**Vertical take-off surveillance drone**

**Who needs it and why**
- Police, search teams and pipeline inspectors need live pictures from far away, and have no runway.
- We make a fixed-wing camera drone that takes off and lands vertically. Dealers sell it, train the crews and do the repairs.

**Goals**
- Fly 60 minutes per charge, 3 of them hovering and the rest at 22 m/s, and land with a fifth of the energy left.
- Carry a payload of 1.2 kg, camera included.
- Send live video from 30 km.
- Keep the camera steady and point it in any direction, from the horizon to straight down.

**Limits**
- Take-off mass: 16 kg at most, payload included.
- Span: 2.8 m at most.
- It travels in an estate car: no packed piece longer than 1.5 m, and the wings come off without tools.
- Loads: 3 g in flight and at touchdown.
- Weather: up to 30 °C, dust, light rain.

**Must work with**
- The six-cell packs that dealers already stock and charge: 22.2 V, 22 Ah, 200 x 66 x 90 mm, 2.45 kg each. The number is open.

**Safety and service**
- The pilot, and a person standing beside the aircraft, can each stop all motors.
- A dealer changes a motor, servo, motor controller, landing leg or camera with hand tools.

**Business**
- 100 aircraft a year.
- Factory cost: under €9,000 each.
- Tooling for the whole airframe: under €20,000.

**Design reasoning**

**Hovering for three minutes, flying for fifty-seven**

I size everything at the 16 kg limit, which is 157 N. Hover wants large, slow discs and cruise wants a wing, so the first question is how one aircraft gets both. Tilting rotors use the same motors twice, but each tilt joint is costly, and one that jams takes the landing with it. A tail-sitter tips the camera over at every take-off. I choose four fixed lift rotors and a separate pusher. The price is 0.94 kg of lift motors and propellers (4 x 236 g) that do nothing in cruise.

A 16 inch propeller has a disc of 0.13 m². At 39 N a rotor the ideal power is 436 W. With a figure of merit of 0.7 and 80% for motor and controller, hover takes 3.1 kW, or 156 Wh for three minutes. Cruise at a lift-to-drag ratio of 10 and 60% drive efficiency takes 157 x 22 / (10 x 0.6) = 576 W, or 547 Wh. One dealer pack holds 488 Wh, which is too little. Three would add 2.45 kg and break the mass limit. Two in series give 977 Wh at 44.4 V.

Each lift motor gives 64 N at full thrust, so the four lift 1.63 times the limit weight. Hover at 16 kg needs about 622 W / 738 rad/s = 0.84 N m a motor, and 3% more at the front pair, nearer the centre of gravity, against 0.8 rated and 1.4 peak. In cruise the pusher gives 345 W of thrust power; through a 70% propeller at 8,500 rpm that is 0.55 N m, against 0.8 rated. Its 39 N of full thrust falls with speed, and must still exceed about 16 N of drag at 22 m/s, which the propeller's thrust curve has yet to show.

**Where the discs, the packs and the camera go**

The lift rotors stand on two booms at 360 mm from the centre, where their tips clear the fuselage by nearly 80 mm. Fore and aft they are 740 mm apart. The wing lies between the discs: seen from above, the rear tips pass 3 mm behind its trailing edge. The rotors' middle is at x = 424. The packs stand side by side ahead of the wing between two fixed stops, which hold the centre of gravity at 414. The camera turns about x = 421, so a heavier payload hardly moves the trim.

The pusher sits at the tail tip, behind the camera. A V tail needs two surfaces and two servos, and stays clear of the ground. A ventral fin serves as third foot and keeps the pusher's tips 31 mm off the ground.

**A wing that comes apart by hand**

The span is 2.5 m. One long panel a side would be awkward in a car, so each side splits just outside the boom. Carbon tubes carry the bending. At 3 g each side lifts about 235 N, some 0.46 m outside the root, so the 20/16 mm joiner sees 108 N m: 108,000 / 464 mm³ = 233 MPa. The 14/10 mm outer spar sees 58 N m at the joint, or 290 MPa. A carbon tube with most of its fibres lengthwise takes about twice that. Full lift thrust puts only 128 N x 0.26 m = 33 N m into the joiner, and a 3 g touchdown on both legs 235 N x 0.26 m = 61 N m.

Bolts would hold the panels, but they need a tool. Each panel gets an over-centre draw latch instead. Two springs of 48 N/mm, squeezed 1.5 mm, pull it home with 144 N. One sleeve locates each panel. The second rod runs in a slot and sets only the incidence, so the two never fight. Power and signals cross in floating blind-mate plugs.

**Skins on a small tooling budget**

Hand-laid composite skins would be lighter and stiffer, but their hours don't fit the cost aim at 100 a year. Injection tools for 0.8 m skins would swallow the tooling money. I vacuum-form polycarbonate: 1 mm on the wing, 1.4 mm on the fuselage. Each piece must then draw off its tool, so every shell is split, and its openings are routed.

Polycarbonate is soft and grows with heat: 820 mm x 68e-6 x 30 K = 1.7 mm. So the outer spar is bonded in its root rib only, and the other ribs are of polycarbonate too. As far as the third rib, foam cores bonded to both skins keep them from wrinkling.

Small sculpted pieces, such as tail panels, legs, hatches and the boom rib, are sintered in PA12 and need no tool. Flat frames are laser-cut from birch plywood, and the latch-loaded root ribs from 4 mm aluminium.

Each boom has a 20 mm square aluminium tube with a 1 mm wall inside a formed shell. One rotor at full thrust bends it by 64 N x 334 mm at the front wing bolt. With the bolt's holes taken out, that is 21,400 / 359 mm³ = 60 MPa.

**Pointing the camera and steering**

Gears in the gimbal would add backlash to the picture, so both axes are direct-drive. The ball weighs about 0.34 kg. To reach 200°/s in 0.1 s it needs 0.34 x 0.035² x 35 = 0.015 N m, against 0.03 rated. Pan needs about 0.03 against 0.06. Tilt runs from 20° up to 100° down. A screw head in an arc slot stops it 5° beyond each end, so a ball without power can't wind up its lead. Pan turns endlessly through a slip ring. The ball is milled from aluminium because it is also the camera's heat sink.

An aileron at 22 m/s needs about 0.1 N m. Its servo stalls at 0.9 N m, and the 17 mm arm on a 22.5 mm horn raises that to 1.19, or about 1.15 after friction in the links.

**Leads, heat and getting inside**

All five motors at their peak draw 4 x 40 + 35 = 195 A, so the main fuse is 200 A. Each wing and the pusher has a smaller fuse on the distribution board. The lift controllers lie on finned covers under the wing and plug in as the cover is screwed home. A blower on the deck draws air up through the gimbal's well and a foam filter, and drives it past the radio and the board. Two silicone hoses join the nose probe to the airspeed sensor. Motors, controllers, servos, radio, autopilot, packs and propellers are bought.

Bulkheads, tray and deck go into one fuselage half before the other closes it. The wing panels close over their harness. Motors, servos, controllers, avionics and the gimbal go in later, from outside or through a hatch, and come out the same way. Each lift motor's plug is reached from below, behind a cover with one screw. The gimbal unplugs while it hangs on its loop of lead.

**Check against the brief**

- Endurance: to be tested. By calculation 703 Wh of 977 is used, which leaves 28% before the avionics, and any help from the lift rotors in slow turns, take their share.
- Cruise at 22 m/s: to be tested. The wing has about 0.54 m², and at 16 kg I expect stall near 19 m/s. That is my thinnest margin: a full aircraft must speed up before it banks steeply. So the autopilot has to be set to hold the bank to 25°, where stall rises to 19 / √cos 25° = 20 m/s, or 20.5 at 30 °C, and to start the lift rotors below 21 m/s; flight tests must confirm both thresholds, at some cost in energy.
- Payload 1.2 kg: trim is met, as 0.6 kg more shifts the centre of gravity by 0.6 x 7 / 15.1 = 0.3 mm. Thrust is met, 256 N against 157 N; holding it in hover is open, see below. The gimbal with its camera weighs about 0.6 kg, so a full 1.2 kg means a heavier gimbal on the same four rubber mounts, which is to be tested.
- Video at 30 km: the radio's rating, to be tested.
- Camera: the travel covers horizon to straight down all round, but the view is partly missed: the legs and the fin block some bearings, the pusher's blades cross the level view aft, and straight ahead the belly hides what lies more than about 5° above the horizon. Folding legs would add weight and could jam, so I ask the buyer: is it enough that the aircraft turns to uncover a hidden target? Steadiness is to be tested.
- Mass: planned at 13 kg. My tally with harness is nearer 14.5, and about 15.1 at full payload. That is 0.9 kg under the limit, too little to call met on a tally: to be weighed.
- Span: met, 2.50 m.
- Packed length: met, 1.36 m for the fuselage with its probe.
- Wings off without tools: met.
- 3 g: tubes calculated; ribs, glue joints and legs, the screwed fin among them, to be tested.
- 30 °C, dust and light rain: to be tested.
- Dealer packs: met, two of them.
- Stopping the motors: met for the pilot, by the radio cut, and for a person beside the aircraft, by a button in the top of each wing near the tip. Either one stops all five, but through the autopilot; a stop that works when it hangs isn't shown and must be worked out. A button on the fuselage's back would lie between the turning rotors; these lie 1,160 - 360 - 203 = 597 mm outside the discs. Servo and light share plus and minus at 7.4 V. The button shares only the minus, and has a 5 V wire for its lamp and one for its contact. With the servo's signal that takes five of the six pins at the panel joint and, with two throttle signals, seven of the nine at the root. The autopilot is to arm only after both buttons have been pressed, so a broken lead shows on the ground.
- Repairs with hand tools: met for motors, servos, controllers, camera and all three legs, as long as the spares come with their plugs soldered on. The third leg is the fin. Bonded, it would make a hard landing a workshop job, so it slides into the tail frame on its two rods, two screws hold it there, and its light has a plug.
- Cost and tooling: not costed; parts, hours at 100 a year and forming tools must be priced before release. Formed skins, sintered pieces without tools and bought tubes serve them.

Two more weak spots: the camera clears flat ground by only 16 mm, so crews need a level spot or a mat. I ask the buyer whether they can count on one. How far the camera sinks at a 3 g touchdown is still to be calculated; if it uses up the gap, legs and fin must grow. And at exactly 16 kg the front lift motors hover 8% above their rated torque. Their maker's short-time rating must cover that, or larger motors must go in; then a three-minute hover at that mass and 30 °C must show that the windings stand it.

design.py (build123d, millimetres) builds the pieces and their assembly, and ends with product, the parts list, where each made piece names the folder of its shop programs. Its other words: bodies: what moves as one, the first standing still; joins: how the copies of a body hold; joints: a tree, each at 0 in the pose drawn; stops: copies that meet at the end of a range; loops: pins that close a linkage; followers: pushed along until they touch; cables: drawn only; order: each copy with the way it comes from, and how far; show: about six seconds of the product at work; yearly: how many are made in a year; spec: the ratings, loads, sizes and flows of such a product; drives: what moves each axis; tools: tool points with their payload; balances: it walks, flies, swims or balances. Part 1 of 5:

FILE: design.py
"""VTOL fixed-wing surveillance drone: four lift rotors on two booms, a tail pusher, a V tail and a two-axis camera ball.

x runs aft from the nose, z up from the ground, and the right wing lies toward +y. Wing and tail pieces are drawn for the right side.
"""

import math
from bisect import bisect
from functools import cache
from itertools import accumulate

from build123d import *


BOND = 0.15  # glue line
PILOT = 1.7  # hole for a 2.2 tapping screw
CLEAR = {2: 2.4, 2.2: 2.6, 2.5: 2.9, 3: 3.4, 4: 4.5, 5: 5.5, 6: 6.6}  # clearance holes by screw size
PLY, HEAVY_PLY = 3, 4
TAPE_W, TAPE_T, TAPE_BOND = 50, 0.4, 0.1  # glass-fibre tape laps the shells' seams inside

FUSELAGE = [  # station, half width, keel, crown, widest line, fullness above and below (2 is an ellipse)
    (0, 0, 141, 141, 141, 2, 2),
    (9, 28, 123, 165, 142, 2.1, 2.1),
    (35, 54, 105, 189, 145, 2.2, 2.2),
    (84, 79, 94, 214, 151, 2.4, 2.2),
    (150, 91, 89, 237, 158, 2.5, 2.2),
    (250, 95, 85, 255, 166, 2.5, 2.2),
    (416, 95, 86, 258, 171, 2.5, 2.2),
    (550, 91, 90, 256, 175, 2.5, 2.2),
    (680, 77, 103, 249, 181, 2.4, 2.2),
    (815, 59, 129, 244, 189, 2.3, 2.1),
    (950, 41, 158, 239, 199, 2.1, 2),
    (1080, 29, 176, 234, 205, 2, 2),
    (1193, 22.5, 186.5, 231.5, 209, 2, 2),
]
NOSE_Z, TAIL_END, THRUST_Z = FUSELAGE[0][4], FUSELAGE[-1][0], FUSELAGE[-1][4]
WALL = 1.4
LINER = WALL + BOND  # what is bonded inside stands this far in from the outside
SEAM = 0.08  # each half shell ends this far from its parting plane
HATCH_GAP, HATCH_CORNER = 1, 15
COAMING = (-8, 7, 3.8)  # its flange reaches under the shell and its ledge under the hatch, measured from the seam; its depth
LEDGE_LAND = 0.8  # the ledge's inner edge is blunted to this thickness
SEAL, SEAL_T, SEAL_FITTED = (2, 6.5), 1.5, 1  # the foam strip on the ledge, free and squeezed
BEAD, BEAD_FROM = (8, 10.5), 160  # the rib inside the ledge that stiffens and locates the long front hatch, aft of the packs' corners
TONGUES = {True: (19.5, 24, 31), False: (561, 567, 575)}  # tip, heel and end of the front and the rear hatch's tongue
KEEL_TAPES, CROWN_TAPES = [(37, 350), (492, 834), (888, 1034)], [(384, 538), (841, 1034)]  # from one opening to the next
FRONT_SEAM = [(-2, 160), (150, 203), (345, 232), (415, 302)]  # an arc through three points, then up to the crown
REAR_SEAM = [(508, 300), (577, 231), (812, 228), (884, 300)]
FRONT_FASTENER, REAR_FASTENER = (278, 48, 248), (788, 28, 240)  # seats of the hatch fasteners
HATCH_BOSS = 9  # depth of the boss under each
BELLY_SLOTS, BELLY_SLOT = [839 + 11 * k for k in range(5)], (6, 54)
TAIL_VENTS, TAIL_VENT, TAIL_VENT_Z = [1041 + 12 * k for k in range(4)], (5, 13), 191.5
ANTENNAS = [(425, 261, 33), (896, 241, 36)]  # station, top and hole of the two satellite antennas
ANTENNA_D, ANTENNA_H = 32, 13
BUTTON_AT, BUTTON_D, BUTTON_HOLE = (436, 1160), 16, 17  # an arming button lies flush in the top of each wing, near the tip
PROBE_D, PROBE_REACH, PROBE_TAIL = 4, 97, 33
BUSH_D, BUSH_HEAD, BUSH_HEAD_L, BUSH_L = 5.9, 7, 4.5, 16
NOSE_HOLE, PROBE_COLLAR, PROBE_PORT = 6, 5.8, 1.75
NOSE_BLOCK_TOP, NOSE_SCREW_X = NOSE_Z + 8, 29  # a set screw under the hatch holds the probe by its collar; it draws out forward with its bush
TAIL_RING, TAIL_RING_BORE, TAIL_RING_L = 41.9, 38, 15  # bonded in the tail cone; the firewall draws out of it with the motor
FIREWALL_D, FIREWALL_SPIGOT, FIREWALL_HOLE, FIREWALL_FLANGE, FIREWALL_L = 45, TAIL_RING_BORE - 0.06, 22, 1.8, 15
PUSHER_X = 1195  # the motor's base, on the firewall
FIREWALL_SCREW_AT, SUNK_HEAD, FIREWALL_ACCESS = 9.5, 6.72, 7.5  # two sunk screws in crown and keel, measured from the motor's base

# ---- Frames and equipment inside the fuselage
NOSE_FRAME, FRONT_FRAME, WING_FRAME, REAR_FRAME = 80, 343, 514, 828  # front faces of the bulkheads
TRAY_Z, TRAY_TAB, DECK_Z, DECK_HALF, DECK_TAIL = 111, 40, 156, 68, 30
DECK_TOP = DECK_Z + PLY
PACK, PACK_X, PACK_Y = (200, 66, 90), 215, 33.5  # six-cell 22 Ah pack standing on edge, and its middle, which trims the centre of gravity to x = 414
PACK_TOP = TRAY_Z + HEAVY_PLY + PACK[2]
STRAPS, STRAP_W, STRAP_T = (175, 300), 20, 1.2
PACK_STOP, STOP_PEGS, STOP_PLAY = (12, 76, 14), [(6, -26), (6, 26)], 0.5  # a stop at each end fixes the packs, and so the trim
MAIN_PLUG, MAIN_PLUG_AT, MAIN_POLE = (34, 17), (42, 214), 8.5  # QS12 face, its place, half the pole pitch
FUSE, FUSE_Z, FUSE_EARS, FUSE_POLE = (50, 20, 18), 239, (58, 3), 9  # the main fuse's holder, on the face of the front bulkhead
BOARD, BOARD_CORNER, BOARD_HOLES, SPACER = (118, 90, 2), 4, (108, 80), 10
BOARD_X, BOARD_Z = 628, DECK_TOP + SPACER  # under the rear hatch, where a driver reaches every screw; far from the compass
BOARD_TOP = BOARD_Z + BOARD[2]
TERMINALS = {  # place from the board's middle, and the way that the lug points
    "battery +": (-49, 11, 180), "battery -": (-49, -11, 180), "right -": (-36, 38, 135), "right +": (-20, 38, 135),
    "left -": (-36, -38, -135), "left +": (-20, -38, -135), "pusher +": (24, 38, 45), "pusher -": (40, 38, 45),
}
SCREW_OF = {name: 6 if "battery" in name else 5 for name in TERMINALS}
TERMINAL, TERMINAL_PIN = {6: (13, 13.5, 5), 5: (9, 7, 3)}, (1.4, 3.5, 1.6)  # side, height and rows of pins, by the screw's size; a pin and its hole
LUG = {6: (12, 1.5, 9, 24), 5: (9, 1.2, 7.5, 20)}  # width and thickness of the palm, barrel, reach
BOARD_SOCKETS = {"right servos": (52, 22.5), "autopilot": (52, 7.5), "payload": (52, -7.5), "left servos": (52, -22.5)}
FAN_SOCKETS = {"blower": (20, -38), "cooler": (31, -38)}
AUTOPILOT, AUTOPILOT_X, AUTOPILOT_PAD = (84, 44, 30), 716, 4  # it lies across the deck
RADIO, RADIO_X = (50, 40, 16), 535
ESC, ESC_HOLES, PUSHER_ESC_X = (66, 32, 13), 50, 781
EQUIPMENT_TRAY, TEE_NUT = (742, 822, 21, 1.5), 4.2  # ends, half width and thickness of the plate that lifts out with the pusher's controller
EQUIPMENT_Z = DECK_TOP + EQUIPMENT_TRAY[3]
COOLER, COOLER_FINS, COOLER_VENT = (40, 2, 10, 20), (1.2, 10), 56  # its side, and the depths of its base, fins and fan; a fin, and their number; the deck's opening
DECK_INLET, FILTER, FILTER_FITTED = 48, (58, 3), 2  # cooling air's way in, and the foam over that, which the blower squeezes
BLOWER, BLOWER_EYE, BLOWER_SPOUT, BLOWER_FEET = (58, 15, 1.2), 42, (32, -7, 29), 72  # diameter, height and wall; reach and sides of its spout; its screws' circle
DUCT_X, DUCT_GAP, DUCT_WALL, DUCT_FLANGE = (BLOWER_SPOUT[0], 79, 127), 3, 1.2, 3  # its mouth, waist and end, from the inlet; the air's way round the radio
DUCT_TOP = DECK_TOP + RADIO[2] + DUCT_GAP + DUCT_WALL
GIMBAL_PLUG, GIMBAL_PLUG_Y = (22, 7, 7.5), 45  # the gimbal plugs into the deck from below, inside its well
MAIN_LEAD, SADDLES = 7.5, (462, 505)  # 6 AWG; plus and minus run side by side in two saddles
SUPPLY_Z = BOARD_TOP + TERMINAL[6][1] + LUG[6][2] / 2
MODULE = (30, 18, 8)  # case of the receiver, the airspeed sensor and the gimbal controller
RECEIVER_AT, CONTROLLER_AT, DIPOLE_AT = (655, -59), (545, 38), (752, -45)
AIRSPEED_WAY = (76, 148)  # where its lead runs beside the packs

STUB = ((60, 318, 596), (100, 327, 592))  # span station, leading and trailing edge at each end of a panel
INNER = (STUB[1], (380, 347, 588))
OUTER = (INNER[1], (1200, 394, 567))
ROOT_Y, JOINT_Y, TIP_Y = INNER[0][0], OUTER[0][0], OUTER[1][0]
NOSE_OF_WING, INCIDENCE, DIHEDRAL = (347, 212.5), 2.1, 1
CAMBER = (0.20, 0.27, 0.24)  # weights of the upper surface at nose, middle and tail
FLAT_FROM = 0.2  # the underside is flat aft of this share of the chord
SKIN, PANEL_GAP, RIB_END = 1.0, 0.6, 0.9
JOINER, REAR_JOINER = (410, 217.3, 20, 750), (505, 213.5, 12, 750)  # station, height, diameter, length; they run on past the booms' bolts
SPAR, SPAR_SPAN = (438, 216, 14), (257, 1012)
PIN, PIN_SPAN = (540, 209.5, 6), (353, 526)
SLIDE, SLOT_PLAY = 0.1, (1.4, 0.25)  # one sleeve locates each panel; rear joiner and pin only set its incidence, in slots that lie fore and aft
ROOT_RIB_T, RIB_T, MID_RIB, MID_RIB_T, MID_RIB_BOSS, BOOM_RIB = 4, 2, 263.5, 3, 30, 342
NOSE_TAPE, RIB_NOSE, EDGE_FILL = 0.055, 18, (0.945, 0.99)  # share of the chord that the nose tape covers; the ribs start behind it; the trailing edge's fill
OUTER_RIBS = (520, 670, 816.5, 1006, 1190)
FOAM_FROM, FOAM_TAIL, FOAM_GAP = 395, 530, 0.5  # foam cores carry the skins as far as the third rib; their start, aft edge and room at the ribs
FOAM_CHANNEL, FOAM_WAYS, GLUED = 16, [SPAR[:2], (474, 211)], 0.08  # channels in their undersides pass the spar and the leads; the glue line on their faces
ROOT_PLUG, ROOT_PLUG_AT = (36, 12), (474, 215)
TIP_PLUG, TIP_PLUG_AT = (16, 7), (474, 213)
ESC_BAY, ESC_BAY_AT, ESC_PITCH = (71, 70), (462, 178), 35
ESC_COVER, ESC_LAND, ESC_COVER_HOLES, RAIL = (80, 92, 2), (82, 94), (60, 80), (70, 8, 5)
ESC_FIN, ESC_FINS = (1, 10), (0, 5, 10, 15, 20, 30, 35, 45.5)  # thickness and height of the cover's fins, and their places on each side
ESC_PLUG, ESC_POLE = (20, 8), 6.5  # a plug stands on each end of a lift controller; the pitch of its three poles
ESC_SUPPLY_Y, ESC_PHASE_Y = 28.5, 24.5  # the supply's plug stands further out than the phases', so that a controller mates one way only, in either wing
ESC_PLUG_FOOT, ESC_PLUG_GAP, ESC_PLUG_NOSE, ESC_SOCKET_H = 0.7, 0.3, 5, 8  # the cover seats before the plugs do
BRIDGE = (2.5, 1.3)  # wall and roof of the bridge that holds the sockets
FRAME_LIP, FRAME_LAND = (4, 2), SKIN + 0.1  # a cover's frame is bonded inside the skin by its lip, and its land reaches through
BOOM_PLUG, BOOM_PLUG_AT = (36, 8), (474, 349)  # the phases cross into the boom here
WINGLET = [(1200, 0, 0, 394), (1213, 2, 18, 401), (1225, 8, 36, 418), (1235, 17, 50, 446), (1242, 27, 58, 479), (1247, 34, 62, 515), (1249, 37, 63, 548)]  # span, rise, roll, leading edge
WINGLET_SPIGOT, LIGHT_D, LIGHT_L, TIP_LIGHT = 8, 6, 14, (392, 1206, 211)
LIGHT_COLLAR, LIGHT_PROUD = 8.6, 4.5  # the light stands this far out of a collar that walls its seat all round

# ---- Draw latches, measured from the foot of the lever's pivot toward the keeper
SIDE_LATCH, SIDE_LATCH_LEAN = (449, 105, 169), 30  # it leans out under the wing's root, so that it draws the wing home
TOP_LATCH = (403, 358, 233.5)
LATCH_PIVOT, LATCH_PIN, LATCH_BAR = (0, 5.5), (-15, 5.1), (30, 3.5)  # shut, the bail's pin lies 5 degrees past the line through bar and pivot
LATCH_BASE, LATCH_SCREWS = (-16, 19, 7, 1.2), [(8, 0), (15, 0)]  # ends, half width, thickness
LEVER, LEVER_LIFT = (-34, 4, 8.5, 1), 70  # tail, half width, top, wall
BAIL_WIRE, BAIL_HALF, BAIL_TAIL, BAIL_NUT = 2, 6.7, 15, (4, 2.2)  # its threaded legs pass through the pin, and their nuts set the draw, 2 each way
TRUNNION, TRUNNION_FLAT = (4, 9.2), 1.6  # diameter and half length of the pin, and the springs' seats on it
BAIL_SPRING, SPRING_FREE, SPRING_FITTED, SPRING_RATE = (5, 1.1), 10.5, 9, 48  # outside and wire; shut, the two pull the bail onto its keeper with 144 N
KEEPER_T, KEEPER_HOOK, KEEPER_FOOT, KEEPER_SCREWS = 6, 3, (9, 206.5, 227.5), (211, 223)  # the foot's reach, bottom and top

# ---- Control surfaces and their linkage, measured from the hinge at the horn
HINGE_WIRE, HINGE_BORE = 2, 2.3
AILERON_AT, AILERON_SPAN, AILERON_COVE = (533, 845), (819, 1187.5), 5
RUDDER_AT, RUDDER_SWEEP, RUDDER_SPAN = (1136.5, 75), 8.7, (-8, 171)
FLAP_WALL, FLAP_GAP, KNUCKLE = 1.1, 0.8, 10
SERVO_AT, SERVO_ARM, HORN_R, LINK_T = (-53, -1.6), 17, 22.5, 2
SERVO_CASE = (-20, 8, 4, 30, -5, 5)  # from the output shaft
SERVO_HOLES = [(-9, 21), (1, 21)]
SERVO_PLUG, SERVO_PLUG_X, LEAD_NOTCH = (7, 5, 3.5), -15, (6, 2.3)  # it plugs into the case's inboard face; width and floor of its leads' way through the frame
BAY_Z = SERVO_AT[1] + SERVO_CASE[4]  # inner face of the servo cover
COVER, COVER_HOLES = (50, 42, 1), (43, 35)
WING_COVER, TAIL_COVER = (-4, 16, 0), (-4.5, 15.5, 11)  # middle and turn, from the output shaft
BALL_D, BALL_L, LINK_L, ROD_D, ROD_GRIP, ROD_THREAD = 4.8, 5, 15, 2, 6, 10

# ---- Booms and legs
BOOM_Y, BOOM_X, BOOM_HALF, BOOM_Z, BOOM_WALL = 360, 424, 411, 185, 1
BOOM = [  # distance from either end, half width, bottom, top, widest line, fullness
    (0, 0, 185, 185, 185, 2.4, 2.4),
    (5, 16, 180, 191, 185, 2.7, 2.6),
    (15, 26, 176, 196, 185, 3.3, 2.8),
    (28, 32, 174, 198, 185, 3.8, 3),
    (41, 34, 172.5, 198, 185, 4, 3),
    (65, 30, 171, 198, 185, 3.7, 3.2),
    (115, 20, 171, 198, 185, 3.2, 3.2),
    (411, 20, 171, 198, 185, 3.2, 3.2),
]
ROTOR_PITCH, MOTOR_Z, MOTOR_WELL, MOTOR_VENT = 740, 182, 56, 38
ROTOR_X = (BOOM_X - ROTOR_PITCH / 2, BOOM_X + ROTOR_PITCH / 2)
ROTOR_TURN = (61, -63)
CORE, CORE_WALL, CORE_Z, CORE_END = 20, 1, 184.5, 34
MOUNT_D, MOUNT_BORE, MOUNT_BAR, MOUNT_L, MOUNT_POCKET = 34, 12, 17.8, 64, (18, 12, 14)  # motor hardpoint
MOUNT_STOP, MOUNT_SCREW, MOUNT_LEAD_IN = 1.5, 58.5, 0.6  # its shoulder stops on the core's end, and a screw locks it there
MOTOR_PLUG, MOTOR_PLUG_AT = (16.5, 6.5, CORE / 2), 44  # each motor's plug goes up into its socket beside the core, this far from its axis
PLUG_WINDOW, PLUG_COVER = (38, 6), (0.3, 1.3, 1.6)  # side and corner of the opening under it; its cover's gap, wall and floor under the screw
FORMERS, FORMER_T = (190, 305, 590, 690), 6
BOOM_BOLTS, LEG_SCREWS, BOLT_INSERT, BOLT_ACCESS = (388, 525), (326, 340), 12, 11  # all M5; the leg's stand where it is thickest
PYLON = [(308, 5, 196), (322, 13, 199), (335, 17, 204), (347, 18, 211), (365, 18.5, 215), (450, 18.5, 212), (560, 18.5, 208), (586, 16, 202), (596, 12, 199), (606, 5, 196)]  # station, half width, top
PYLON_END, PYLON_CORNER = 594, 16  # its tail stops short of a feather edge
PYLON_PAD, FREE_SIDE = (28, 12), 0.4  # pads that bear on the boom rib, and the room that a formed skin's free side needs
PYLON_SLOT, LEG_SLOT = (349, 535, 32), ((325, 10), (352, 8.6))  # the leg's slot tapers with it: station and radius of each end
LEG = [(5, 366, 400), (171, 306, 387)]  # height, leading and trailing edge
LEG_THICK, LEG_WALL, FOOT, FOOT_X = 0.24, 2, (42, 14, 5), 381

V_APEX, V_ANGLE = 189, 45
TAIL_NOSE = [(15, 960), (130, 1016), (236, 1068), (251, 1078), (263, 1091), (278, 1124), (283, 1165)]  # span, leading edge
TAIL_EDGE = [(37, 1170), (283, 1201)]
FIN_NOSE = [(15, 973), (100, 1045), (154, 1091), (190, 1124), (201, 1141), (205, 1156)]  # depth below the thrust line, leading edge
FIN_EDGE = [(25, 1169), (205, 1193)]
TAIL_THICK, TAIL_WALL, EDGE_T = (0.085, 2.6), 1.2, 1.2  # thickness is a share of the chord plus a constant
TAIL_RODS, TAIL_ROD, TAIL_ROD_L, TAIL_ROD_FROM = (TAIL_VENTS[0], 1120), 6, 100, 9
FIN_ROD_L, FIN_ROD_FROM, TAIL_LEAD, TAIL_WAY_Z = 68, 6, 1066, 216
TAIL_FORMER = (3, 12)  # web and rim
TAIL_PLUG, TAIL_PLUG_SPAN = (10, 5), 35
ROD_SLOTS = [(TAIL_RODS[0], 217.5, TAIL_ROD), (TAIL_LEAD, 216.5, TAIL_PLUG[0]), (TAIL_RODS[1], 214, TAIL_ROD)]
TAIL_BAR, TAIL_BAR_X, TAIL_SEAT = (12, 34, 9.5), 1085, 234.5  # the frame's bar stands through the crown between the panels
TAIL_TAB, TAIL_SCREW_Y = (14, 3), 12  # each panel's tab is screwed down on it
FIN_LIGHT, FIN_LENS, FIN_BEZEL = (1077, 144), 15, 18
FIN_FOOT, FIN_FOOT_X = (37, 8, 4), 1175
FIN_BAR, FIN_BAR_X, FIN_SEAT, FIN_PLUG_SPAN = (12, 30, 9.5), 1150, 181.5, 32  # the frame's second bar stands through the keel, and the fin's tab is screwed up against it
FIN_SCREWS = [(FIN_BAR_X, 10), (FIN_BAR_X, -10)]

# ---- Motors: can diameter, base height, stack and can heights, slots, poles, bolt circle and screw
LIFT = dict(d=52, base=5, stack=(10, 22), can=(6, 30), hub=31, slots=24, poles=28, circle=25, screw=3, bearings=(2.2, 20))
PUSHER = dict(d=45, base=5, stack=(14, 38), can=(9, 42), hub=51.5, slots=12, poles=14, circle=30, screw=4, bearings=(2.2, 36))
SHAFT, MOTOR_BEARING = 6, (6, 13, 5)  # 686ZZ
PROP_HUB, PROP_HOLES, PUSHER_HUB, PUSHER_SHAFT = (22, 6), 12, (18, 6), 65
LIFT_BLADE = [(8, 15, 6, 4), (25, 24, 19, 3.4), (55, 34, 19, 2.8), (100, 32, 12, 2.2), (150, 23, 8, 1.6), (188, 14, 7, 1.2), (203, 5, 6, 0.8)]  # radius, chord, angle, thickness: 16 x 5.4 inch
PUSHER_BLADE = [(6, 12, 12, 4), (28, 20, 32, 3.6), (60, 29, 28, 3), (95, 29, 19, 2.4), (135, 22, 13, 1.8), (165, 14, 11, 1.3), (178, 5, 10, 0.8)]  # 14 x 8 inch

# ---- Gimbal, measured from the middle of the ball
BALL_AT, BALL_R, BALL_HALF, BALL_WALL, SIGHT = (421, 0, 67), 47, 28, 2, 70
TILT_RANGE = (SIGHT - 100, SIGHT + 20)
SNOUT, WINDOW, APERTURE = (46, 21), (34, 1.5), 30
GASKET, GASKET_FITTED, BALL_LIP = 3, 2, (2, 1, 0.2)  # foam ring, free and squeezed; reach, wall and play of the lip under the ball's seam
SWEEP_R, CHEEK, HEAD_R, HEAD_TOP = 51.6, (29, 32), 40, 57
HEAD_RIM = 33  # between the cheeks the yoke's head ends in a flat rim, inside the well
CAP_TOP, CAP_SLOPE, CAP_SEAT = 21, 11, 35.5
CAP_SCREWS = [(13, 7), (-11, -17), (21, -15), (-20, 14)]
BALL_SCREWS, BALL_THREAD, CAMERA_SCREWS = [(0, 27), (0, -27), (30, 0)], 6.5, (-15, 15)
CAMERA_PAD, BALL_BORE, BALL_SEAM = (8, 24), 5, 0.02  # the camera lies on two pads with heat paste, and the aluminium ball is its heat sink
BALL_HOLLOW, BALL_CORNER, BALL_BOSS = [(14, 43.4), (20.5, 40.6), (BALL_HALF - BALL_WALL, 37.3)], 3.1, 7  # each half is hollowed in steps, by depth and radius
BALL_DOWEL_FITS = {1: 3.98, -1: 4.02}  # the dowels are pressed into the right half and slide in the left
BALL_DOWELS, BALL_DOWEL, TILT_PILOT = [(-18, 24), (-18, -24)], (4, 10), (0.04, 2.5)  # dowels and the motor's pilot put both bearings in line
PAN_MOTOR, TILT_MOTOR = (42, 16, 13), (28, 13, 5)  # diameter, height, bore
PAN_CIRCLES, TILT_CIRCLE, SLIP_CIRCLE = (32, 22), 16, 17.6
CUP_T, PLATE_T, DAMPER, DAMPER_R = 2, 2, (10, 12), 51.5
PLATE_Z = HEAD_TOP + PAN_MOTOR[1] + CUP_T
IDLE_BEARING = (8, 16, 5)  # 688ZZ
AXLE_FLANGE, AXLE_FLANGE_T, AXLE_HOLE, AXLE_BORE = 22, 1.5, 3, 5  # the axle finds its place in the bearing before its screws are tightened
AXLE_SEAT, IDLE_SEAT = IDLE_BEARING[0] - 0.01, IDLE_BEARING[1] + 0.02  # g6, so that the inner ring floats along it; a film of retaining compound
STOP_AT, STOP_SCREW, STOP_THREAD = (-11, 9), (2.5, 4), 5  # a screw in the ball's left side, whose head is the hard stop of the tilt
STOP_SLOT, STOP_SPARE = 5.5, 3  # width of the head's slot in the left cheek, and the degrees that it runs on past each end of the range
CAMERA = (-20, 20, -12, 12, -15, 15)
WELL_R, WELL_HOLE, WELL_FOOT, WELL_WALL = 58, 61, 68, 1.5


# ======== Frames of reference
def turned_about(point, turn):
    return Pos(point) * turn * Pos(point).inverse()


def facing(point, way):
    """The place of a screw or pin whose own z points along way."""
    return Location(Plane(point, z_dir=way))


def across(place, own="y"):
    """The matching place on the left side, for a piece that is mirrored, or symmetric, across its own x, y or z."""
    plane, flip = Plane(place), lambda v: Vector(v.X, -v.Y, v.Z)
    return Location(Plane(flip(plane.origin), x_dir=flip(plane.x_dir) * (-1 if own == "x" else 1), z_dir=flip(plane.z_dir) * (-1 if own == "z" else 1)))


def sides(*places, own="y"):
    return [*places, *(across(p, own) for p in places)]


def ring(circle, count, start=45):
    return [(circle / 2 * math.cos(a), circle / 2 * math.sin(a)) for a in (math.radians(start + 360 * k / count) for k in range(count))]


def corners(width, depth):
    return [(u * width / 2, v * depth / 2) for u in (-1, 1) for v in (-1, 1)]


UP, DOWN, AFT, AHEAD, RIGHT, LEFT = (0, 0, 1), (0, 0, -1), (1, 0, 0), (-1, 0, 0), (0, 1, 0), (0, -1, 0)
HERE = Location()
CHORD = Pos(NOSE_OF_WING[0], 0, NOSE_OF_WING[1]) * Rot(0, INCIDENCE, 0) * Pos(-NOSE_OF_WING[0], 0, 0)  # the skins' parting plane
OUTBOARD = turned_about((0, JOINT_Y, NOSE_OF_WING[1]), Rot(DIHEDRAL, 0, 0))
TAIL = Pos(0, 0, V_APEX) * Rot(V_ANGLE, 0, 0)
FIN = Pos(0, 0, THRUST_Z) * Rot(-90, 0, 0)
GIMBAL = Pos(BALL_AT)
BALL = GIMBAL * Rot(0, -SIGHT, 0)  # the camera looks along its -x
RUDDER_HINGE = Pos(*RUDDER_AT) * Rot(0, 0, -RUDDER_SWEEP)
SERVO = Pos(SERVO_AT[0], 0, SERVO_AT[1])
PANEL_LATCH = Pos(TOP_LATCH) * Rot(0, 0, 90)
ROOT_LATCH = Pos(SIDE_LATCH) * Rot(90 - SIDE_LATCH_LEAN, 0, 0) * Rot(0, 180, 0) * Rot(0, 0, 90)
BAIL_L = math.dist(LATCH_PIN, LATCH_BAR)
BAIL = Pos(LATCH_PIN[0], 0, LATCH_PIN[1]) * Rot(0, math.degrees(math.asin((LATCH_PIN[1] - LATCH_BAR[1]) / BAIL_L)), 0)  # its x runs from the pin to the bar


# ======== Lofted bodies
def between(rows, t):
    """The values at t on the straight line through two rows (t, values...)."""
    a, b = rows
    return [u + (v - u) * (t - a[0]) / (b[0] - a[0]) for u, v in zip(a[1:], b[1:])]


def smooth(rows, t):
    """The values at t on curves that pass through the rows (t, values...) and never overshoot them."""
    t = min(max(t, rows[0][0]), rows[-1][0])
    k = min(bisect([r[0] for r in rows], t), len(rows) - 1) - 1
    rate = lambda i: [(v - u) / (rows[i + 1][0] - rows[i][0]) for u, v in zip(rows[i][1:], rows[i + 1][1:])]
    slope = lambda i: [2 * p * q / (p + q) if p * q > 0 else 0 for p, q in zip(rate(max(i - 1, 0)), rate(min(i, len(rows) - 2)))]
    h = rows[k + 1][0] - rows[k][0]
    s = (t - rows[k][0]) / h
    return [(1 + 2 * s) * (1 - s) ** 2 * a + s * (1 - s) ** 2 * h * p + s * s * (3 - 2 * s) * b + s * s * (s - 1) * h * q for a, b, p, q in zip(rows[k][1:], rows[k + 1][1:], slope(k), slope(k + 1))]


def oval(x, half, bottom, top, mid, above, below):
    """A section across x: two superelliptic arches that meet at the widest line."""
    edges = []
    for high, power in ((top - mid, above), (bottom - mid, below)):
        turns = [k * math.pi / 400 for k in range(401)]
        fine = [Vector(x, half * math.copysign(abs(math.cos(t)) ** (2 / power), math.cos(t)), mid + high * (math.sin(t) ** (2 / power) if 0 < k < 400 else 0)) for k, t in enumerate(turns)]
        run = [0, *accumulate((b - a).length for a, b in zip(fine, fine[1:]))]
        spots = [(bisect(run, s := run[-1] * k / 12) - 1, s) for k in range(1, 12)]
        points = [fine[0], *(fine[i] + (fine[i + 1] - fine[i]) * ((s - run[i]) / (run[i + 1] - run[i])) for i, s in spots), fine[-1]]
        ways = [Vector(0, 0, way * math.copysign(run[-1] / 12, high)) for way in (1, -1)]
        edges.append(Edge.make_spline(points, ways, parameters=list(range(13)), scale=False))
    return Wire(edges)


def girth(rows, x, inset=0.0):
    """The sizes of a round-nosed body at x, taken inset inside its skin."""
    table = [(math.sqrt(r[0]), *r[1:]) for r in rows]
    near = [(smooth(table, math.sqrt(max(x + inset * math.sin(a), 0))), inset * math.cos(a)) for a in (k * math.pi / 24 for k in range(-11, 12))]
    inner, outer = (min, max) if inset >= 0 else (max, min)
    return inner(s[0] - h for s, h in near), outer(s[1] + h for s, h in near), inner(s[2] - h for s, h in near), *near[11][0][3:]


def stations(first, last, count):
    """Stations that crowd toward a round nose."""
    return [first + (last - first) * ((k + 0.6) / (count + 0.6)) ** 2 for k in range(count + 1)]


def hull_sections(inset):
    return [oval(x, *girth(FUSELAGE, x, inset)) for x in stations(max(inset, 0), TAIL_END + 2 * bool(inset), 40)]


@cache
def hull(inset=0.0):
    """The fuselage as one solid; with an inset, a room that runs out of the tail."""
    return Solid.make_loft(hull_sections(inset))


def boom_sections(inset):
    front = stations(max(inset, 0), BOOM_HALF, 20)
    spots = [(d - BOOM_HALF, d) for d in front] + [(BOOM_HALF - d, d) for d in front[-2::-1]]
    return [oval(BOOM_X + x, *girth(BOOM, d, inset)) for x, d in spots]


@cache
def boom_body(inset=0.0):
    return Solid.make_loft(boom_sections(inset))


def wing_point(nose, tail, u, side):
    """Station and height over the chord of the inside of the skin, at the share u squared of the chord."""
    t, chord = u * u, tail - nose - 2 * SKIN
    if side > 0:
        high = u * (1 - t) * (CAMBER[0] * (1 - t) ** 2 + 2 * CAMBER[1] * t * (1 - t) + CAMBER[2] * t * t)
    else:
        high = -math.tan(math.radians(INCIDENCE)) * (1 - t) * math.copysign(math.sqrt(1 - (1 - min(t / FLAT_FROM, 1)) ** 2), u)
    return Vector(nose + SKIN + chord * t, 0, chord * high)


def wing_line(nose, tail, side, offset, end=1.0):
    """The upper (1) or lower (-1) line of a wing section, offset outward from the inside of the skin."""
    points = []
    for u in (k / 24 * math.sqrt(end) for k in range(25)):
        way = (wing_point(nose, tail, u + 1e-4, side) - wing_point(nose, tail, u - 1e-4, side)).normalized()
        points.append(wing_point(nose, tail, u, side) + Vector(-way.Z, 0, way.X) * offset * side)
    return Edge.make_spline(points, parameters=list(range(25)))


def wing_section(nose, tail, offset, end=1.0):
    upper, lower = (wing_line(nose, tail, side, offset, end) for side in (1, -1))
    return Wire([upper, Edge.make_line(upper @ 1, lower @ 1), lower])


def wing_body(panel, y0, y1, offset, end=1.0):
    return Solid.make_loft([CHORD * Pos(0, y, 0) * wing_section(*between(panel, y), offset, end) for y in (y0, y1)], ruled=True)


def wing_height(panel, x, y, side):
    """Height of the outside of the wing at a point of its plan."""
    nose, tail = between(panel, y)
    inside = wing_point(nose, tail, math.sqrt((x - nose - SKIN) / (tail - nose - 2 * SKIN)), side)
    return (CHORD * Pos(inside)).position.Z + side * (SKIN + SEAM)


def over_chord(x, z):
    """The station, in the skins' own frame, of a point of the wing."""
    return (CHORD.inverse() * Pos(x, 0, z)).position.X


def half_thickness(t, thick):
    return 5 * thick * (0.2969 * math.sqrt(t) - 0.126 * t - 0.3516 * t**2 + 0.2843 * t**3 - 0.1036 * t**4) + EDGE_T / 2 * t


def foil(span, nose, tail, thick, wall=0.0):
    """A symmetric section at y = span; with a wall, the room inside it."""
    first, last = (0.22, 0.9) if wall else (0, 1)
    shares = [(first + (last - first) * k / 12) ** 2 for k in range(13)]
    upper, lower = (Edge.make_spline([Vector(nose + (tail - nose) * t, span, side * (half_thickness(t, thick) - wall)) for t in shares], parameters=list(range(13))) for side in (1, -1))
    return Wire([upper, Edge.make_line(upper @ 1, lower @ 1), lower, *([Edge.make_line(lower @ 0, upper @ 0)] if wall else [])])


def tail_thickness(nose, tail):
    return TAIL_THICK[0] * (tail - nose) + TAIL_THICK[1]


def surface(nose_rows, edge_rows, wall=0.0, share=1.0):
    """A tail panel or the fin as one solid, or the room inside the first share of it."""
    run = [0, *accumulate(math.dist(a, b) for a, b in zip(nose_rows, nose_rows[1:]))]
    rows = [smooth([(r, *p) for r, p in zip(run, nose_rows)], run[-1] * share * k / 19) for k in range(20)]
    return Solid.make_loft([foil(s, nose, tail := between(edge_rows, s)[0], tail_thickness(nose, tail), wall) for s, nose in rows])


FLOOR_Z = wing_height(INNER, *ESC_BAY_AT, -1)  # the flat underside of the inner panel
HARDPOINT_Z = FLOOR_Z + SKIN + SEAM + 0.05  # underside of the boom rib
AILERON_HINGE = Pos(*AILERON_AT, wing_height(OUTER, AILERON_AT[0], AILERON_AT[1], -1) - 0.05 - BAY_Z)
BUTTON_TOP = wing_height(OUTER, *BUTTON_AT, 1)


# ======== Features
def block(x0, x1, y0, y1, z0, z1):
    return Solid.make_box(x1 - x0, y1 - y0, z1 - z0, Plane((x0, y0, z0)))


def rod(d, start, way, length):
    return Solid.make_cylinder(d / 2, length, Plane(start, z_dir=way))


def along_span(x, z, d, y0, y1):
    return rod(d, (x, y0, z), RIGHT, y1 - y0)


def cut(*tools):
    add(list(tools), mode=Mode.SUBTRACT)


def keep(tool):
    add(tool, mode=Mode.INTERSECT)


def prism(sketch, plane, depth):
    """The sketch's faces, laid on the plane and drawn out along its normal."""
    return [Solid.extrude(plane * face, plane.z_dir * depth) for face in sketch.faces()]


def holes(d, spots):
    """Round holes in the open sketch."""
    with Locations(*spots):
        Circle(d / 2, mode=Mode.SUBTRACT)


def window(x0, x1, y0, y1, radius, mode=Mode.SUBTRACT):
    """A rounded opening in the open sketch."""
    with Locations(((x0 + x1) / 2, (y0 + y1) / 2)):
        RectangleRounded(x1 - x0, y1 - y0, radius, mode=mode)


def plug_pocket(x, z, face, y0, y1):
    """The room of a connector that is bonded in along the span."""
    return block(x - face[0] / 2 - BOND, x + face[0] / 2 + BOND, y0, y1, z - face[1] / 2 - BOND, z + face[1] / 2 + BOND)


def turned(*profile):
    """A body of revolution about z, from points (radius, z)."""
    with BuildPart() as part:
        with BuildSketch(Plane.XZ):
            Polygon(*profile, align=None)
        revolve(axis=Axis.Z)
    return part.part


def tube(outside, inside, length):
    with BuildPart() as part:
        with BuildSketch():
            Circle(outside / 2)
            if inside:
                Circle(inside / 2, mode=Mode.SUBTRACT)
        extrude(amount=length)
    return part.part


def left_hand(piece):
    with BuildPart() as part:
        add(piece)
        mirror(about=Plane.XZ, mode=Mode.REPLACE)
    return part.part


# ======== Fuselage
def hatch_outline(front, inset=0.0):
    """A hatch seen from the side, running on beyond the crown."""
    seam = FRONT_SEAM if front else REAR_SEAM
    with BuildSketch() as sketch:
        with BuildLine():
            if front:
                ThreePointArc(*seam[:3])
                Polyline(*seam[2:], (-60, seam[3][1]), (-60, 139), seam[0])
            else:
                Polyline(*seam, close=True)
        make_face()
        fillet([v for v in sketch.vertices() if min(math.dist((v.X, v.Y), p) for p in seam[1:3]) < 0.01], HATCH_CORNER)
        if inset:
            offset(amount=-inset)
    return sketch.sketch


def side_openings():
    """Holes in the fuselage's side for sleeves, leads, tail rods and cooling air."""
    with BuildSketch() as sketch:
        for x, z, d, _ in (JOINER, REAR_JOINER):
            with Locations((x, z)):
                Circle(d / 2 + 1 + BOND)
        with Locations(ROOT_PLUG_AT):
            RectangleRounded(ROOT_PLUG[0] + 2, ROOT_PLUG[1] + 2, 3)
        for x, z, width in ROD_SLOTS:
            with Locations((x, z)):
                RectangleRounded(width + 2, TAIL_ROD + 3, 2.5)
        with Locations(*[(x, TAIL_VENT_Z) for x in TAIL_VENTS]):
            SlotOverall(TAIL_VENT[1], TAIL_VENT[0], rotation=90)
    return sketch.sketch


def on_seam(*stations):
    """Places on the seam between the halves, turned to lie across it."""
    return Locations(*[Pos(x, 0) * Rot(0, 0, -90) for x in stations])


def belly_openings():
    with BuildSketch() as sketch:
        with on_seam(BALL_AT[0]):
            Circle(WELL_HOLE)
        with on_seam(*BELLY_SLOTS):
            SlotOverall(BELLY_SLOT[1], BELLY_SLOT[0])
        with on_seam(*TAIL_RODS):
            Circle(TAIL_ROD / 2 + 0.3)
        with on_seam(TAIL_LEAD):
            RectangleRounded(TAIL_PLUG[1] + 2, TAIL_PLUG[0] + 2, 2.5)
        with on_seam(FIN_BAR_X):
            RectangleRounded(FIN_BAR[1] + 1, FIN_BAR[0] + 1, 2.5)
        with on_seam(PUSHER_X - FIREWALL_SCREW_AT):
            Circle(FIREWALL_ACCESS / 2)
    return sketch.sketch


def back_openings():
    with BuildSketch() as sketch:
        for x, _, d in ANTENNAS:
            with on_seam(x):
                Circle(d / 2)
        with on_seam(TAIL_BAR_X):
            RectangleRounded(TAIL_BAR[1] + 1, TAIL_BAR[0] + 1, 2.5)
        with on_seam(PUSHER_X - FIREWALL_SCREW_AT):
            Circle(FIREWALL_ACCESS / 2)
    return sketch.sketch


SIDE_VIEW = Plane.XZ.offset(-120)  # looks through the fuselage from beyond its right side
WAIST = Plane.XY.offset(205)  # lies inside the fuselage from hatch to tail


@cache
def fuselage_skin():
    with BuildPart() as part:
        add(hull())
        cut(hull(WALL))
    return part.part


def fuselage_blank():
    """The right half as it comes off the forming tool."""
    with BuildPart() as part:
        add(fuselage_skin())
        split(bisect_by=Plane.XZ.offset(-SEAM), keep=Keep.BOTTOM)
    return part.part


@cache
def make_fuselage_right():
    with BuildPart() as part:
        add(fuselage_blank())
        cut(*prism(hatch_outline(True), SIDE_VIEW, 130), *prism(hatch_outline(False), SIDE_VIEW, 130), *prism(side_openings(), SIDE_VIEW, 130))
        cut(*prism(belly_openings(), WAIST.offset(-10), -130), *prism(back_openings(), WAIST, 70))
        cut(rod(NOSE_HOLE, (-1, 0, NOSE_Z), AFT, 6))
    return part.part


def make_fuselage_left():
    return left_hand(make_fuselage_right())


def hatch_band(front, first, last, depth=SIDE_VIEW.origin.Y):
    """A band between two distances from a hatch's seam, through the right half of the fuselage or deeper."""
    with BuildSketch() as sketch:
        add(hatch_outline(front, first))
        add(hatch_outline(front, last), mode=Mode.SUBTRACT)
    return prism(sketch.sketch, SIDE_VIEW, depth)[0]


def lining(region, outer, inner):
    """What lies in the region between two depths under the fuselage's outside."""
    with BuildPart() as part:
        add(region)
        keep(hull(outer))
        cut(hull(inner))
    return part.part


def front_bead():
    x, _, z = FRONT_FASTENER
    with BuildPart() as part:
        add(hatch_band(True, *BEAD, 240))
        cut(block(-80, BEAD_FROM, -130, 130, 100, 320), block(x - 14, x + 14, -130, 130, 100, z))
        cut(hull(COAMING[2]))
    return part.part


def hatch(front, seat):
    (x, y, z), (tip, heel, end), depth = seat, TONGUES[front], COAMING[2]
    crown = lambda station, inset: (station, girth(FUSELAGE, station, inset)[2])
    with BuildPart() as room:
        add(hull(WALL))
        if front:
            cut(front_bead())
        for side in (1, -1):
            cut(rod(22, (x, side * y, z - 2), UP, 20), rod(10, (x, side * y, z - HATCH_BOSS), UP, HATCH_BOSS))
        with BuildSketch(Plane.XZ):  # the tongue that hooks under the coaming
            Polygon(crown(tip, depth + 0.5), crown(heel, depth + 0.3), crown(heel, 0), crown(end, 0), crown(end, depth + 2.3), crown(tip, depth + 2.3), align=None)
        extrude(amount=5, both=True, mode=Mode.SUBTRACT)
    with BuildPart() as part:
        add(hull())
        keep(prism(hatch_outline(front, HATCH_GAP), SIDE_VIEW, 240)[0])
        cut(room.part)
        for side in (1, -1):
            cut(rod(19, (x, side * y, z), UP, 20), rod(CLEAR[4], (x, side * y, z), DOWN, HATCH_BOSS))
    return part.part


def make_front_hatch():
    return hatch(True, FRONT_FASTENER)


def make_rear_hatch():
    return hatch(False, REAR_FASTENER)


def ledge_trim(front):
    """Upright cutters that take the bevel off the inner edge of a coaming's ledge."""
    _, ledge, depth = COAMING
    with BuildPart() as opening:
        add(prism(hatch_outline(front, ledge), SIDE_VIEW, 240))
        keep(hull(depth - LEDGE_LAND))
    return [Solid.extrude(Pos(0, 0, 1) * face, (0, 0, -depth - 1)) for face in opening.faces() if face.geom_type != GeomType.BSPLINE]


def coaming(front, seat):
    """The frame that is bonded under a hatch's opening, with an arm to the underside of each of the hatch's bosses."""
    (x, y, z), (flange, ledge, depth) = seat, COAMING
    top = z - HATCH_BOSS
    with BuildPart() as arm:
        add(block(x - 6, x + 6, y - 6, 100, top - 9, top))
        cut(rod(5, (x, y, top), DOWN, 9))
        keep(hull(WALL + SEAL_FITTED))
    with BuildPart() as part:
        add(lining(hatch_band(front, flange, ledge), LINER, depth))
        cut(lining(hatch_band(front, 0, ledge + 1, 130), 0, WALL + SEAL_FITTED), rod(11, (x, y, top), UP, 20))
        cut(*ledge_trim(front))
        add(arm.part)
        mirror(about=Plane.XZ)
    return part.part


def make_front_coaming():
    return coaming(True, FRONT_FASTENER)


def make_rear_coaming():
    return coaming(False, REAR_FASTENER)


def make_hatch_seal(front):
    """Drawn at its free thickness."""
    with BuildPart() as part:
        add(lining(hatch_band(front, *SEAL), WALL + SEAL_FITTED - SEAL_T, WALL + SEAL_FITTED))
        mirror(about=Plane.XZ)
    return part.part


def make_seam_tape(first, last, crown):
    with BuildPart() as region:
        add(block(first, last, -TAPE_W / 2, TAPE_W / 2, *((WAIST.origin.Z, 300) if crown else (50, girth(FUSELAGE, last)[3]))))
        if crown:
            cut(*[rod(hole + 8, (x, 0, WAIST.origin.Z), UP, 100) for x, _, hole in ANTENNAS])
    return lining(region.part, WALL + TAPE_BOND, WALL + TAPE_BOND + TAPE_T)


def make_hatch_fastener():
    with BuildPart() as part:
        with BuildSketch():
            RectangleRounded(16, 8, 2.5)
        extrude(amount=2)
        add([block(4.5, 8, -1.5, 1.5, 2, 8), rod(4, (0, 0, 0), DOWN, HATCH_BOSS + 6)])
    return part.part


def frame_outline(x, shoulder=None):
    """The inside of the fuselage at x, as a sketch of y and z; it is notched for the tapes, and above a shoulder for a coaming."""
    middle, half = girth(FUSELAGE, x)[3], TAPE_W / 2 + 8
    crown = (COAMING[2] + BOND, 100, shoulder, 300) if shoulder else (LINER + TAPE_T, half, middle, 300)
    with BuildSketch() as sketch:
        add(Plane.YZ.offset(x).to_local_coords(hull(LINER).intersect(Plane.YZ.offset(x) * Face.make_rect(800, 800)).faces()[0]))
        for depth, width, z0, z1 in ((LINER + TAPE_T, half, 0, middle), crown):
            with BuildSketch(mode=Mode.SUBTRACT):
                window(-width, width, z0, z1, 1, Mode.ADD)
                add(Plane.YZ.to_local_coords(Face(oval(0, *girth(FUSELAGE, x, depth)))), mode=Mode.SUBTRACT)
    return sketch.sketch


def make_nose_bulkhead():
    with BuildPart() as part:
        with BuildSketch(Plane.YZ):
            add(frame_outline(NOSE_FRAME))
            window(-100, 100, 160, 300, 1)
            window(-TRAY_TAB - BOND, TRAY_TAB + BOND, TRAY_Z, TRAY_Z + 14, 0.5)
            holes(24, [(-45, 143), (45, 143)])
        extrude(amount=PLY)
    return part.part


FUSE_SPOTS = [(-FUSE_EARS[0] / 2, 0), (FUSE_EARS[0] / 2, 0)]


def make_front_bulkhead():
    with BuildPart() as part:
        with BuildSketch(Plane.YZ):
            add(frame_outline(FRONT_FRAME, 221))
            window(-100, 100, 231, 300, 1)
            window(-FUSE_EARS[0] / 2 - 7, FUSE_EARS[0] / 2 + 7, 210, FUSE_Z + FUSE[1] / 2, 4, Mode.ADD)
            holes(TEE_NUT, [(y, FUSE_Z) for y, _ in FUSE_SPOTS])
            holes(MAIN_LEAD + 2, [(-FUSE_POLE, FUSE_Z), (FUSE_POLE, FUSE_Z)])
            window(-TRAY_TAB - BOND, TRAY_TAB + BOND, TRAY_Z, DECK_Z - 14, 0.5)
            window(-DECK_HALF - BOND, DECK_HALF + BOND, DECK_Z, 198, 0.5)
            holes(8, [AIRSPEED_WAY, (-AIRSPEED_WAY[0], AIRSPEED_WAY[1])])
            for side in (1, -1):
                with Locations((side * MAIN_PLUG_AT[0], MAIN_PLUG_AT[1])):
                    Rectangle(MAIN_PLUG[0] + 2 * BOND, MAIN_PLUG[1] + 2 * BOND, mode=Mode.SUBTRACT)
        extrude(amount=PLY)
    return part.part


def ring_bulkhead(x, half, top, belly, shoulder=None):
    with BuildPart() as part:
        with BuildSketch(Plane.YZ):
            add(frame_outline(x + PLY, shoulder))
            with BuildLine():
                Polyline((-half, top - 36), (-half, DECK_Z), (half, DECK_Z), (half, top - 36))
                ThreePointArc((half, top - 36), (0, top), (-half, top - 36))
            make_face(mode=Mode.SUBTRACT)
            window(-belly[0], belly[0], belly[1], DECK_Z - belly[2], 4)
        extrude(amount=PLY)
    return part.part


def make_wing_bulkhead():
    return ring_bulkhead(WING_FRAME, DECK_HALF + BOND, 240, (42, 112, 12))


def make_rear_bulkhead():
    return ring_bulkhead(REAR_FRAME, DECK_TAIL + BOND, 228, (16, 141, 6), 229)


PACK_STOPS = [Pos(PACK_X + way * (PACK[0] / 2 + STOP_PLAY), 0) * Rot(0, 0, 90 - 90 * way) for way in (-1, 1)]


def make_battery_tray():
    nose, half = PACK_X - PACK[0] / 2, PACK_Y + PACK[1] / 2
    with BuildPart() as part:
        with BuildSketch() as plan:
            Polygon((NOSE_FRAME, 0), (NOSE_FRAME, TRAY_TAB), (nose - 20, TRAY_TAB), (nose + 45, half + 2), (FRONT_FRAME, half + 2), (FRONT_FRAME, TRAY_TAB), (FRONT_FRAME + PLY, TRAY_TAB), (FRONT_FRAME + PLY, 0), align=None)
            for x in STRAPS:  # notches keep the straps in place
                window(x - STRAP_W / 2 - 1, x + STRAP_W / 2 + 1, half, half + 5, 0.5)
            mirror(about=Plane.XZ)
            for y in (-PACK_Y, PACK_Y):
                window(STRAPS[0] + STRAP_W, STRAPS[1] - STRAP_W, y - 16, y + 16, 10)
            holes(6 + 2 * BOND, [stop * Pos(p) for stop in PACK_STOPS for p in STOP_PEGS])
        extrude(plan.sketch, HEAVY_PLY, dir=UP)
    return part.part


def make_pack_stop():
    """It is pegged and bonded to the tray; the packs slide down its lead-in."""
    length, width, height = PACK_STOP
    with BuildPart() as part:
        with BuildSketch(Plane.XZ):
            Polygon((0, 0), (0, 5), (4, height), (6, height), (length, 2), (length, 0), align=None)
        extrude(amount=width / 2, both=True)
        add([rod(6, (*p, 0), DOWN, HEAVY_PLY) for p in STOP_PEGS])
    return part.part


BLOWER_SPOTS = ring(BLOWER_FEET, 2, 120)
DECK_SCREWS = {
    "damper": [(BALL_AT[0] + x, y) for x, y in ring(2 * DAMPER_R, 4)],
    "spacer": [(BOARD_X + x, y) for x, y in corners(*BOARD_HOLES)],
    "tray": [(x, y) for x in (748, 808) for y in (-25, 25)],
    "blower": [(BALL_AT[0] + x, y) for x, y in BLOWER_SPOTS],
}
EQUIPMENT_SCREWS = [(PUSHER_ESC_X + way * ESC_HOLES / 2, 0) for way in (-1, 1)]

def make_deck():
    with BuildPart() as part:
        with BuildSketch() as plan:
            Polygon((FRONT_FRAME, 0), (FRONT_FRAME, DECK_HALF), (BOARD_X + BOARD[0] / 2, DECK_HALF), (REAR_FRAME, DECK_TAIL + 10), (REAR_FRAME, DECK_TAIL), (REAR_FRAME + PLY, DECK_TAIL), (REAR_FRAME + PLY, 0), align=None)
            mirror(about=Plane.XZ)
            holes(CLEAR[3], DECK_SCREWS["damper"] + DECK_SCREWS["spacer"] + DECK_SCREWS["blower"])
            holes(TEE_NUT, DECK_SCREWS["tray"])
            holes(DECK_INLET, [BALL_AT[:2]])  # cooling air comes in through the gimbal's well
            holes(40, [(BOARD_X - 26, 0), (BOARD_X + 26, 0)])
            with Locations((BALL_AT[0], GIMBAL_PLUG_Y)):
                Rectangle(GIMBAL_PLUG[0] + 2 * BOND, GIMBAL_PLUG[1] + 2 * BOND, mode=Mode.SUBTRACT)
            with Locations((PUSHER_ESC_X, 0)):  # the cooler hangs through here, and its air leaves beside the tray
                RectangleRounded(COOLER[0] + 2, COOLER_VENT, 3, mode=Mode.SUBTRACT)
                SlotCenterToCenter(ESC_HOLES, 10, mode=Mode.SUBTRACT)
        extrude(plan.sketch, PLY, dir=UP)
    return part.part


def make_air_filter():
    """Open-cell foam keeps dust and spray out of the inlet; drawn at its free thickness."""
    return tube(FILTER[0], 0, FILTER[1])


def make_air_duct():
    """A hood on the deck: it leads all of the blower's air through the radio's fins, and on under the power board."""
    (mouth, waist, end), (_, near, far), (_, high, case_wall) = DUCT_X, BLOWER_SPOUT, BLOWER
    half, roof = RADIO[1] / 2 + DUCT_GAP, DUCT_TOP - DECK_TOP
    with BuildPart() as part:
        for grow, first, height, mode in ((DUCT_WALL + DUCT_FLANGE, mouth, DUCT_WALL, Mode.ADD), (DUCT_WALL, mouth, roof, Mode.ADD), (0, mouth + DUCT_WALL, roof - DUCT_WALL, Mode.SUBTRACT)):
            with BuildSketch():
                Polygon((first, near - grow), (waist, -half - grow), (end, -half - grow), (end, half + grow), (waist, half + grow), (first, far + grow), align=None)
            extrude(amount=height, mode=mode)
        cut(block(mouth, mouth + DUCT_WALL, near + case_wall, far - case_wall, FILTER_FITTED + case_wall, FILTER_FITTED + high - case_wall))
    return part.part


def make_equipment_tray():
    first, last, half, thickness = EQUIPMENT_TRAY
    with BuildPart() as part:
        with BuildSketch():
            window(first, last, -half, half, 3, Mode.ADD)
            for x, y in DECK_SCREWS["tray"][1::2]:
                with Locations((x, 0)):
                    SlotCenterToCenter(2 * y, 10, rotation=90)
            holes(CLEAR[3], DECK_SCREWS["tray"] + EQUIPMENT_SCREWS)
        extrude(amount=thickness)
    return part.part


def make_gimbal_well():
    x = BALL_AT[0]
    with BuildPart() as part:
        add(rod(2 * WELL_FOOT, (x, 0, 60), UP, 70))
        cut(hull(LINER + WELL_WALL))
        add([rod(2 * (WELL_R + WELL_WALL), (x, 0, 70), UP, DECK_Z - 70), rod(2 * WELL_R + 9, (x, 0, DECK_Z), DOWN, WELL_WALL)])
        cut(rod(2 * WELL_R, (x, 0, 50), UP, DECK_Z))
        keep(hull(LINER))
    return part.part


def cup(x, top, hole, d):
    floor = top - ANTENNA_H
    with BuildPart() as part:
        add(rod(hole + 7, (x, 0, floor - 2), UP, 30))
        keep(hull(LINER))
        cut(rod(d + 2 * BOND, (x, 0, floor), UP, 30), rod(10, (x, 0, floor), DOWN, 2))
    return part.part


def make_front_antenna_cup():
    return cup(*ANTENNAS[0], ANTENNA_D)


def make_rear_antenna_cup():
    return cup(*ANTENNAS[1], ANTENNA_D)


def make_satellite_antenna():
    with BuildPart() as part:
        Cylinder(ANTENNA_D / 2, ANTENNA_H, align=(Align.CENTER, Align.CENTER, Align.MIN))
        fillet(part.edges().sort_by(Axis.Z)[-1], 1.5)
        add(rod(6, (0, 0, 0), DOWN, 3))
    return part.part


def make_nose_block():
    with BuildPart() as part:
        add(Solid.make_loft([oval(x, *girth(FUSELAGE, x, LINER)) for x in (4, 5.5, 7.5, 10, 14, 20, 27, NOSE_SCREW_X + 5)]))
        cut(block(0, 40, -60, 60, NOSE_BLOCK_TOP, 200), *[block(12, 40, y, y + 50, 100, 200) for y in (-58, 8)], rod(NOSE_HOLE + 0.2, (-1, 0, NOSE_Z), AFT, 40))
        cut(rod(4, (NOSE_SCREW_X, 0, NOSE_BLOCK_TOP), DOWN, 4), rod(3.2, (NOSE_SCREW_X, 0, NOSE_Z), UP, 6))
    return part.part


def make_nose_bush():
    bore, head, shank = PROBE_D / 2, BUSH_HEAD / 2, BUSH_D / 2
    return turned((bore, BUSH_HEAD_L), (head - 0.8, BUSH_HEAD_L), (head, BUSH_HEAD_L - 0.8), (head, 0), (shank, 0), (shank, 0.3 - BUSH_L), (shank - 0.3, -BUSH_L), (bore, -BUSH_L))


def make_pitot_probe():
    r = PROBE_D / 2 - 0.03
    with BuildPart() as part:
        add(turned((0.6, PROBE_REACH), (1, PROBE_REACH), (r, PROBE_REACH - 5), (r, -BUSH_L), (PROBE_COLLAR / 2, -BUSH_L), (PROBE_COLLAR / 2, -PROBE_TAIL), (0, -PROBE_TAIL), (0, -BUSH_L), (0.6, -BUSH_L)))
        add([rod(2, (0, y, -PROBE_TAIL), DOWN, 4) for y in (-PROBE_PORT, PROBE_PORT)])
    return part.part


def firewall_screws(d):
    """Where the firewall's two screws pass a diameter d, each with its way inward."""
    return [((0, way * d / 2, -FIREWALL_SCREW_AT), (0, -way, 0)) for way in (1, -1)]


def make_tail_ring():
    """Drawn from the motor's base, like the firewall."""
    outside, bore, face, end = TAIL_RING / 2, TAIL_RING_BORE / 2, -FIREWALL_FLANGE, -FIREWALL_FLANGE - TAIL_RING_L
    with BuildPart() as part:
        add(turned((bore + 0.4, face), (outside, face), (outside, end), (bore, end), (bore, face - 0.4)))
        with Locations(*[facing(at, -Vector(way)) for at, way in firewall_screws(TAIL_RING)]):
            CounterSinkHole(CLEAR[3] / 2, SUNK_HEAD / 2, 4, 90)
    return part.part


def make_firewall():
    rim, spigot, hole = FIREWALL_D / 2, FIREWALL_SPIGOT / 2, FIREWALL_HOLE / 2
    with BuildPart() as part:
        add(turned((hole, 0), (rim, 0), (rim, -FIREWALL_FLANGE), (spigot, -FIREWALL_FLANGE), (spigot, 0.4 - FIREWALL_L), (spigot - 0.4, -FIREWALL_L), (hole, -FIREWALL_L)))
        with Locations(*ring(PUSHER["circle"], 4)):
            Hole(CLEAR[4] / 2)
        cut(*[rod(3, at, way, spigot - hole + 1) for at, way in firewall_screws(FIREWALL_SPIGOT)])
    return part.part


def make_firewall_grommet():
    return tube(FIREWALL_HOLE + 0.1, FIREWALL_HOLE - 2, FIREWALL_L)


def both_panels(*shapes):
    """Shapes of the right tail panel's frame, in place on both sides."""
    return [copy for shape in shapes for copy in (TAIL * shape, (TAIL * shape).mirror(Plane.XZ))]


def make_tail_frame():
    """Two formers that take the rods of both panels and of the fin, tied by strips that lap the cone's seams."""
    (width, height), (web, rim), boss = TAIL_PLUG, TAIL_FORMER, TAIL_ROD + 4
    across_cone = lambda thick: [block(x - thick / 2, x + thick / 2, -50, 50, 150, 250) for x in TAIL_RODS]
    with BuildPart() as strips:
        add([block(TAIL_RODS[0], PUSHER_X - FIREWALL_FLANGE - TAIL_RING_L - 1, -12, 12, 150, 250), *across_cone(rim)])
        cut(hull(LINER + 1.5))
    with BuildPart() as part:
        add([strips.part, *across_cone(web), *[FIN * along_span(x, 0, boss, FIN_ROD_FROM - 2, 60) for x in TAIL_RODS]])
        add(both_panels(*[along_span(x, 0, boss, TAIL_ROD_FROM, 60) for x in TAIL_RODS]))
        add(both_panels(block(TAIL_RODS[0], TAIL_LEAD + width / 2 + 2, TAIL_PLUG_SPAN - 9, TAIL_PLUG_SPAN - 1, -height / 2 - 1.6, height / 2 + 1.6)))
        add(FIN * block(TAIL_RODS[0], TAIL_LEAD + width / 2 + 2, FIN_PLUG_SPAN - 9, 60, -height / 2 - 1.6, height / 2 + 1.6))
        keep(hull(LINER))
        add([Pos(TAIL_BAR_X, 0, TAIL_SEAT - TAIL_BAR[2]) * case(TAIL_BAR), Pos(FIN_BAR_X, 0, FIN_SEAT) * case(FIN_BAR)])
        cut(*[rod(4, (TAIL_BAR_X, y, TAIL_SEAT), DOWN, 7.5) for y in (-TAIL_SCREW_Y, TAIL_SCREW_Y)], *[rod(4, (*p, FIN_SEAT), UP, 7.5) for p in FIN_SCREWS])
        cut(rod(20, (TAIL_RODS[0] - 10, 0, TAIL_WAY_Z), AFT, 100), FIN * plug_pocket(TAIL_LEAD, 0, TAIL_PLUG, FIN_PLUG_SPAN - 10, 60))
        cut(*[FIN * along_span(x, 0, TAIL_ROD + SLIDE, FIN_ROD_FROM, 60) for x in TAIL_RODS])
        cut(*both_panels(*[along_span(x, 0, TAIL_ROD + SLIDE, TAIL_ROD_FROM, 60) for x in TAIL_RODS], plug_pocket(TAIL_LEAD, 0, TAIL_PLUG, TAIL_PLUG_SPAN - 10, 60)))
        cut(*[block(TAIL_VENTS[0] - 3, TAIL_VENTS[1], y0, y0 + 20, TAIL_VENT_Z - 8, TAIL_VENT_Z + 7) for y0 in (-40, 20)])  # air's way to the first vent
    return part.part


# ======== Supply and avionics
def case(size, radius=2):
    with BuildPart() as part:
        with BuildSketch():
            RectangleRounded(size[0], size[1], radius)
        extrude(amount=size[2])
    return part.part


def make_battery():
    with BuildPart() as part:
        Box(*PACK, align=(Align.CENTER, Align.CENTER, Align.MIN))
        fillet(part.edges(), 4)
        add(block(-20, 0, -13, 13, PACK[2], PACK[2] + 14))  # where the leads leave
    return part.part
